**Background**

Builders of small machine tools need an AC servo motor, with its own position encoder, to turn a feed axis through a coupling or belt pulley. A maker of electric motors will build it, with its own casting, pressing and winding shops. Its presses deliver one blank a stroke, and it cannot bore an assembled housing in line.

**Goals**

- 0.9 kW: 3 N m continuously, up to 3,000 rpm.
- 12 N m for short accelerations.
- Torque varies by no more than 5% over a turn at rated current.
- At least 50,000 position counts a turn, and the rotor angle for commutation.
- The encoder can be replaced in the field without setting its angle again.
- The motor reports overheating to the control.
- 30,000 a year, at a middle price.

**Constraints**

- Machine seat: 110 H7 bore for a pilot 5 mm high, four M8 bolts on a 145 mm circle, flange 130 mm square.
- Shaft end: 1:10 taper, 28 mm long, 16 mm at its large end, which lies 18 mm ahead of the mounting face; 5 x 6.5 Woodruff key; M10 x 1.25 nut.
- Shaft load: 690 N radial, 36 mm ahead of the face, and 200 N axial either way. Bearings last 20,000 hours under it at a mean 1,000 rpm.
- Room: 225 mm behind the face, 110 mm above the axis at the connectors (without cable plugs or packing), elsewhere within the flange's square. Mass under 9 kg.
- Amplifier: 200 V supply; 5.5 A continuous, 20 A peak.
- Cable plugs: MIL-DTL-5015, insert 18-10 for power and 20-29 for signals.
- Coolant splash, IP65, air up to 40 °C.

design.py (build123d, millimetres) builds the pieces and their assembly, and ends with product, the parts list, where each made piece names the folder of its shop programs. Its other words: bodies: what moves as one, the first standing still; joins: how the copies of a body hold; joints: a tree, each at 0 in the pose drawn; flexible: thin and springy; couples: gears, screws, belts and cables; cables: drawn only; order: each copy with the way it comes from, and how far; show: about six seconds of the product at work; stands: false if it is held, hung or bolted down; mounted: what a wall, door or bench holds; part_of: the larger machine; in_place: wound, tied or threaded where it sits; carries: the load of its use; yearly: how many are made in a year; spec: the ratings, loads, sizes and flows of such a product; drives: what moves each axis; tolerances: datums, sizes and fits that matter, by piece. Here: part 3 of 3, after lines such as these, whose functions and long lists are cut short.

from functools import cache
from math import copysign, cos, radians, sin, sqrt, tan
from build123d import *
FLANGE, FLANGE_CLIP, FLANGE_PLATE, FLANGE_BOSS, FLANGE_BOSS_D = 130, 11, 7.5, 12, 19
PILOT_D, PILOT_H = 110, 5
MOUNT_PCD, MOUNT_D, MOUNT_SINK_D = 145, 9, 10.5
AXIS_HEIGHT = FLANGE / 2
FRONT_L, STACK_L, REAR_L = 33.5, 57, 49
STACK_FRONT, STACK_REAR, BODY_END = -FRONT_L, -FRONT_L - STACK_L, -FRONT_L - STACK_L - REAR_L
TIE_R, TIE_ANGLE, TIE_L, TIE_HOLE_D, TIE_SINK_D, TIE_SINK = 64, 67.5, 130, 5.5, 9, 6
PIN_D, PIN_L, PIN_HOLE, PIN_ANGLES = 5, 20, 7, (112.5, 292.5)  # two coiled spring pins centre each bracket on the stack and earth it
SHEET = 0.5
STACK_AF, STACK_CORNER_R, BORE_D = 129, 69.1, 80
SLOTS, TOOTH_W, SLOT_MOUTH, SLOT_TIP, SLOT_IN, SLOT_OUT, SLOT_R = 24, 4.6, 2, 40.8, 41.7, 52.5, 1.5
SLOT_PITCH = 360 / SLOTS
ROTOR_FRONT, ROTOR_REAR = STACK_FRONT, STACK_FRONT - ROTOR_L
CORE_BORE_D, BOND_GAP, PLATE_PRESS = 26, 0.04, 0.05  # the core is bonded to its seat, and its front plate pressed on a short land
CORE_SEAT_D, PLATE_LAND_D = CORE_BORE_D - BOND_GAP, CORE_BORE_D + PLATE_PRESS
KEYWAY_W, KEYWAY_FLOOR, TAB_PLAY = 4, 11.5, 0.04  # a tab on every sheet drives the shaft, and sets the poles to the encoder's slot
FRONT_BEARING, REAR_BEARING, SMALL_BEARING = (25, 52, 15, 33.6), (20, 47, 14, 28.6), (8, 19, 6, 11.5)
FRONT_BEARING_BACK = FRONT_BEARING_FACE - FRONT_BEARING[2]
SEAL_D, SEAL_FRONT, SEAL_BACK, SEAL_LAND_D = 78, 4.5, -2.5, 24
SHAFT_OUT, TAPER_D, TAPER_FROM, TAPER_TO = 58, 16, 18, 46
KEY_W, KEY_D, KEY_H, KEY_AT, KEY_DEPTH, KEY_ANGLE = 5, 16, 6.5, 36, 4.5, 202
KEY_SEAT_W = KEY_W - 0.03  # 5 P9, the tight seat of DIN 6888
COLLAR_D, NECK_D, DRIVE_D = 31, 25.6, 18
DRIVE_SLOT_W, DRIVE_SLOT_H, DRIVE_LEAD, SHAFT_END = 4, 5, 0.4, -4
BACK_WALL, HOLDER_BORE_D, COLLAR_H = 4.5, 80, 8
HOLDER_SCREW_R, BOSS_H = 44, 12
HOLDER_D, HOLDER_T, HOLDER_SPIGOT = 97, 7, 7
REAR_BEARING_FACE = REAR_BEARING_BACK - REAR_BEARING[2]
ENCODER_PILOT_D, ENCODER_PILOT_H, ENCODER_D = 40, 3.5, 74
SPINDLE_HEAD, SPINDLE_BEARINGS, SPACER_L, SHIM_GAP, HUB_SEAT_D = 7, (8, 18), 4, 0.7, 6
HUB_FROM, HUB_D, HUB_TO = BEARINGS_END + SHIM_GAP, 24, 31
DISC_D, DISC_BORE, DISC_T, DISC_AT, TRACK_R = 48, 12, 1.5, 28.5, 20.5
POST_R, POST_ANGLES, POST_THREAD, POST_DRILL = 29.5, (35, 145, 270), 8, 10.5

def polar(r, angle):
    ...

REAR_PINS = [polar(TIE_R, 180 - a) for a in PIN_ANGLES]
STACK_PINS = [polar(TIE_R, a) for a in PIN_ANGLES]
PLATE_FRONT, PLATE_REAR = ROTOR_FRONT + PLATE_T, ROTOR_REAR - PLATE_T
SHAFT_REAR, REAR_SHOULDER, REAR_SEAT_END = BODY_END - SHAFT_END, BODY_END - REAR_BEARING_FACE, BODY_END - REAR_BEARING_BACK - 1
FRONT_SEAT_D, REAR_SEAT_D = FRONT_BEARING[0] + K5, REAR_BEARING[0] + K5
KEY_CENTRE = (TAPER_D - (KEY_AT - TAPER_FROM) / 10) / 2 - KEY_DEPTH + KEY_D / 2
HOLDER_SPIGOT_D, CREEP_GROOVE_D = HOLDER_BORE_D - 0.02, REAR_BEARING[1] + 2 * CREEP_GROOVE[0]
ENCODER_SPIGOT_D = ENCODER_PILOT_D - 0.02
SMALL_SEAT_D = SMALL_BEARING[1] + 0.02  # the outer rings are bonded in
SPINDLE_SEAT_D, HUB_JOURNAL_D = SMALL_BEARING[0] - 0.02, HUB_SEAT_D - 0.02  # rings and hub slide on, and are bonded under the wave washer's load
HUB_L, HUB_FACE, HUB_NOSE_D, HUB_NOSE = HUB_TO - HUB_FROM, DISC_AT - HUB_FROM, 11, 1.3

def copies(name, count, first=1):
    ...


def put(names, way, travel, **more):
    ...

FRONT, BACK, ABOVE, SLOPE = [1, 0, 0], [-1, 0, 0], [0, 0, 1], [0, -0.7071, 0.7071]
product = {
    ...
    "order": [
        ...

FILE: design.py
        put(copies("Holder screw", 4), BACK, 25),
        put("Encoder coupling-1", BACK, 20),
        {"group": "encoder", "steps": [
            put("Encoder base-1", BACK, 10),
            put(["Encoder bearing inner ring-2", "Encoder bearing outer ring-2"], FRONT, 25),
            put("Bearing spacer-1", FRONT, 20),
            put(["Encoder bearing inner ring-1", "Encoder bearing outer ring-1"], FRONT, 15),
            put("Encoder spindle-1", FRONT, 35),
            put("Encoder LED-1", BACK, 20),
            put("Encoder wave washer-1", BACK, 15),
            put("Disc hub-1", BACK, 15),
            put("Encoder disc-1", BACK, 10),  # under a microscope: its tracks are centred to 0.005 and its flat is set to the spindle's slot before the bond is cured
            {"group": "board", "steps": [
                put("Encoder board-1", BACK, 10), put(["Photodiode array-1", "LED socket-1"], FRONT, 10), put(["Signal socket-1", "Thermostat socket-1"], BACK, 10), put("LED plug-1", FRONT, 10)]},
            put("@board", BACK, 15),
            put(copies("Board standoff", 3), BACK, 15),  # tightened once the board is shifted to the best signals, and its zero stored through the test pads
            put("Encoder cover-1", BACK, 15),
            put(copies("Cover screw", 3), BACK, 20)]},
        put("@encoder", BACK, 15),  # tab, slots and flat phase it to the poles either way round, so a spare fits; the final test checks this against the back EMF
        put(copies("Encoder screw", 4), BACK, 45),
        put(["Thermostat plug-1", "Signal plug-1"], BACK, 10),
        {"group": "cap", "steps": [
            put("Red cap-1", BACK, 10), put(copies("Insert", 4), ABOVE, 10), put("Signal gasket-1", ABOVE, 10), put("Signal receptacle-1", ABOVE, 20),
            put(copies("Signal receptacle screw", 4), ABOVE, 30), put(copies("Compression limiter", 4), BACK, 65), put("Cap O-ring-1", FRONT, 10)]},
        put("@cap", BACK, 50),
        put(copies("Cap screw", 4), BACK, 75),
        put("Rating label-1", ABOVE, 10),
        put("Dust cap-1", ABOVE, 25),
        put("Paper tube-1", ABOVE, 20),
        {"group": "accessories", "steps": [
            put("Shaft washer-1", SLOPE, 10), put(["Woodruff key-1", "Shaft nut-1"], SLOPE, 10), {"put": ["Pouch-1"], "in_place": "opened"}]},  # filled at one end and sealed
        put("@accessories", SLOPE, 20),
        put("Tape-1", SLOPE, 20),
    ],
    "show": [{"move": {"shaft": 90}, "seconds": 1}, {"move": {"shaft": -90}, "seconds": 1.2}, {"move": {"shaft": 990}, "seconds": 3, "steady": True}, {"move": {"shaft": 720}, "seconds": 1}],
    "tolerances": {
        "Front bracket": {"general": "ISO 2768-mK", "datums": [[0, TIE_R - 1, STACK_FRONT], [FRONT_BEARING[1] / 2, 0, FRONT_BEARING_BACK + 5]],
                          "features": [{"at": [FRONT_BEARING[1] / 2, 0, FRONT_BEARING_BACK + 5], "size": "H7", "ra": 0.8}, {"at": [0, (PILOT_D + FLANGE) / 4, 0], "place": 0.05},
                                       {"at": [PILOT_D / 2, 0, PILOT_H / 2], "size": "h7", "position": 0.04}, {"at": [SEAL_D / 2, 0, 0], "size": "H8"},
                                       *({"at": [*p, STACK_FRONT + PIN_HOLE / 2], "size": "H7", "position": 0.04} for p in STACK_PINS)]},
        "Stator lamination": {"general": "ISO 2768-fH", "datums": [[SLOT_OUT + 6, 0, 0], [*polar(BORE_D / 2, SLOT_PITCH / 2), SHEET / 2]],
                              "features": [{"at": [*p, SHEET / 2], "position": 0.1} for p in STACK_PINS]},
        "Rear bracket": {"general": "ISO 2768-mK", "datums": [[0, TIE_R - 1, -REAR_L], [*polar(HOLDER_BORE_D / 2, 20), -BACK_WALL]],
                         "features": [{"at": [*polar(HOLDER_BORE_D / 2, 20), -BACK_WALL], "size": "H7"}, {"at": [*polar(HOLDER_SCREW_R, 20), 0], "place": 0.05},
                                      *({"at": [*p, PIN_HOLE / 2 - REAR_L], "size": "H7", "position": 0.04} for p in REAR_PINS)]},
        "Bearing holder": {"general": "ISO 2768-mK", "datums": [[*polar(HOLDER_SCREW_R, 20), 0], [HOLDER_SPIGOT_D / 2, 0, -HOLDER_SPIGOT / 2]],
                           "features": [{"at": [HOLDER_SPIGOT_D / 2, 0, -HOLDER_SPIGOT / 2], "size": "h7"}, {"at": [ENCODER_PILOT_D / 2, 0, 0], "size": "H7", "position": 0.03},
                                        {"at": [REAR_BEARING[1] / 2, 0, REAR_BEARING_FACE + 4], "size": "H7", "position": 0.03, "ra": 0.8}]},

        "Shaft": {"general": "ISO 2768-mK", "datums": [[(FRONT_SEAT_D + COLLAR_D) / 4, 0, FRONT_BEARING_BACK], [FRONT_SEAT_D / 2, 0, FRONT_BEARING_BACK + 5]],
                  "features": [{"at": [FRONT_SEAT_D / 2, 0, FRONT_BEARING_BACK + 5], "size": "h5", "ra": 0.4}, {"at": [REAR_SEAT_D / 2, 0, REAR_SHOULDER - 5], "size": "h5", "position": 0.01, "ra": 0.4},
                               {"at": [SEAL_LAND_D / 2, 0, 0], "size": "h8", "position": 0.02, "ra": 0.4}, {"at": [CORE_SEAT_D / 2, 0, ROTOR_REAR], "size": "h6", "position": 0.02},
                               {"at": [PLATE_LAND_D / 2, 0, PLATE_FRONT - 1], "size": "h5"},
                               *({"at": [KEY_CENTRE - KEY_D / 2 + 2, side * KEY_SEAT_W / 2, KEY_AT], "place": 0.008} for side in (1, -1)),  # P9, from the cutter's width
                               *({"at": [side * KEYWAY_W / 2, KEYWAY_FLOOR + 0.5, ROTOR_REAR], "place": 0.02} for side in (1, -1)),
                               *({"at": [DRIVE_D / 3, side * DRIVE_SLOT_W / 2, SHAFT_REAR + 2], "place": 0.02} for side in (1, -1))]},
        "Rotor end plate": {"general": "ISO 2768-mK", "features": [{"at": [CORE_BORE_D / 2, 0, 1], "size": "H7"}]},
        "Encoder base": {"general": "ISO 2768-mK", "datums": [[*polar(POST_R, 90), HOLDER_T], [ENCODER_SPIGOT_D / 2, 0, HOLDER_T - 1.5]],
                         "features": [{"at": [ENCODER_SPIGOT_D / 2, 0, HOLDER_T - 1.5], "size": "h7"}, {"at": [SMALL_SEAT_D / 2, 0, SPINDLE_BEARINGS[1]], "size": "H7", "position": 0.03}]},
        "Encoder spindle": {"general": "ISO 2768-fH", "datums": [[SPINDLE_SEAT_D / 2 + 0.8, 0, SPINDLE_BEARINGS[0]], [SPINDLE_SEAT_D / 2, 0, SPINDLE_BEARINGS[1]]],
                            "features": [{"at": [SPINDLE_SEAT_D / 2, 0, SPINDLE_BEARINGS[1]], "size": "h7"}, {"at": [HUB_JOURNAL_D / 2, 0, DISC_AT], "size": "h7", "position": 0.02},
                                         *({"at": [side * DRIVE_SLOT_W / 2, DRIVE_D / 3, 2], "place": 0.02} for side in (1, -1))]},
        "Disc hub": {"general": "ISO 2768-fH", "features": [{"at": [HUB_SEAT_D / 2, 0, HUB_L / 2], "size": "H7"}, {"at": [HUB_D / 2 - 2, 0, HUB_FACE], "place": 0.03}]},
    },
    "carries": [{"on": ["Shaft-1"], "newtons": 690}],
    # The ambient is that of the encoder's board, under its covers at rated load in a room of 40 C
    "spec": {"grams": 8000, "ambient": 90, "size": [260, FLANGE, 186], "volts": 127, "watts": 900, "ip": 65, "rpm": 3000, "mates": [["Front bracket-1", f"PCD {MOUNT_PCD}"], ["Shaft-1", "M10x1.25"]],
             "loads": [{"on": "Shaft-1", "newtons": 690, "way": [0, 0, -1], "at": [KEY_AT, 0, AXIS_HEIGHT]}, {"on": "Shaft-1", "newtons": 200, "way": BACK, "at": [TAPER_TO, 0, AXIS_HEIGHT]},
                       {"joint": "shaft", "newton_metres": 12}]},
}
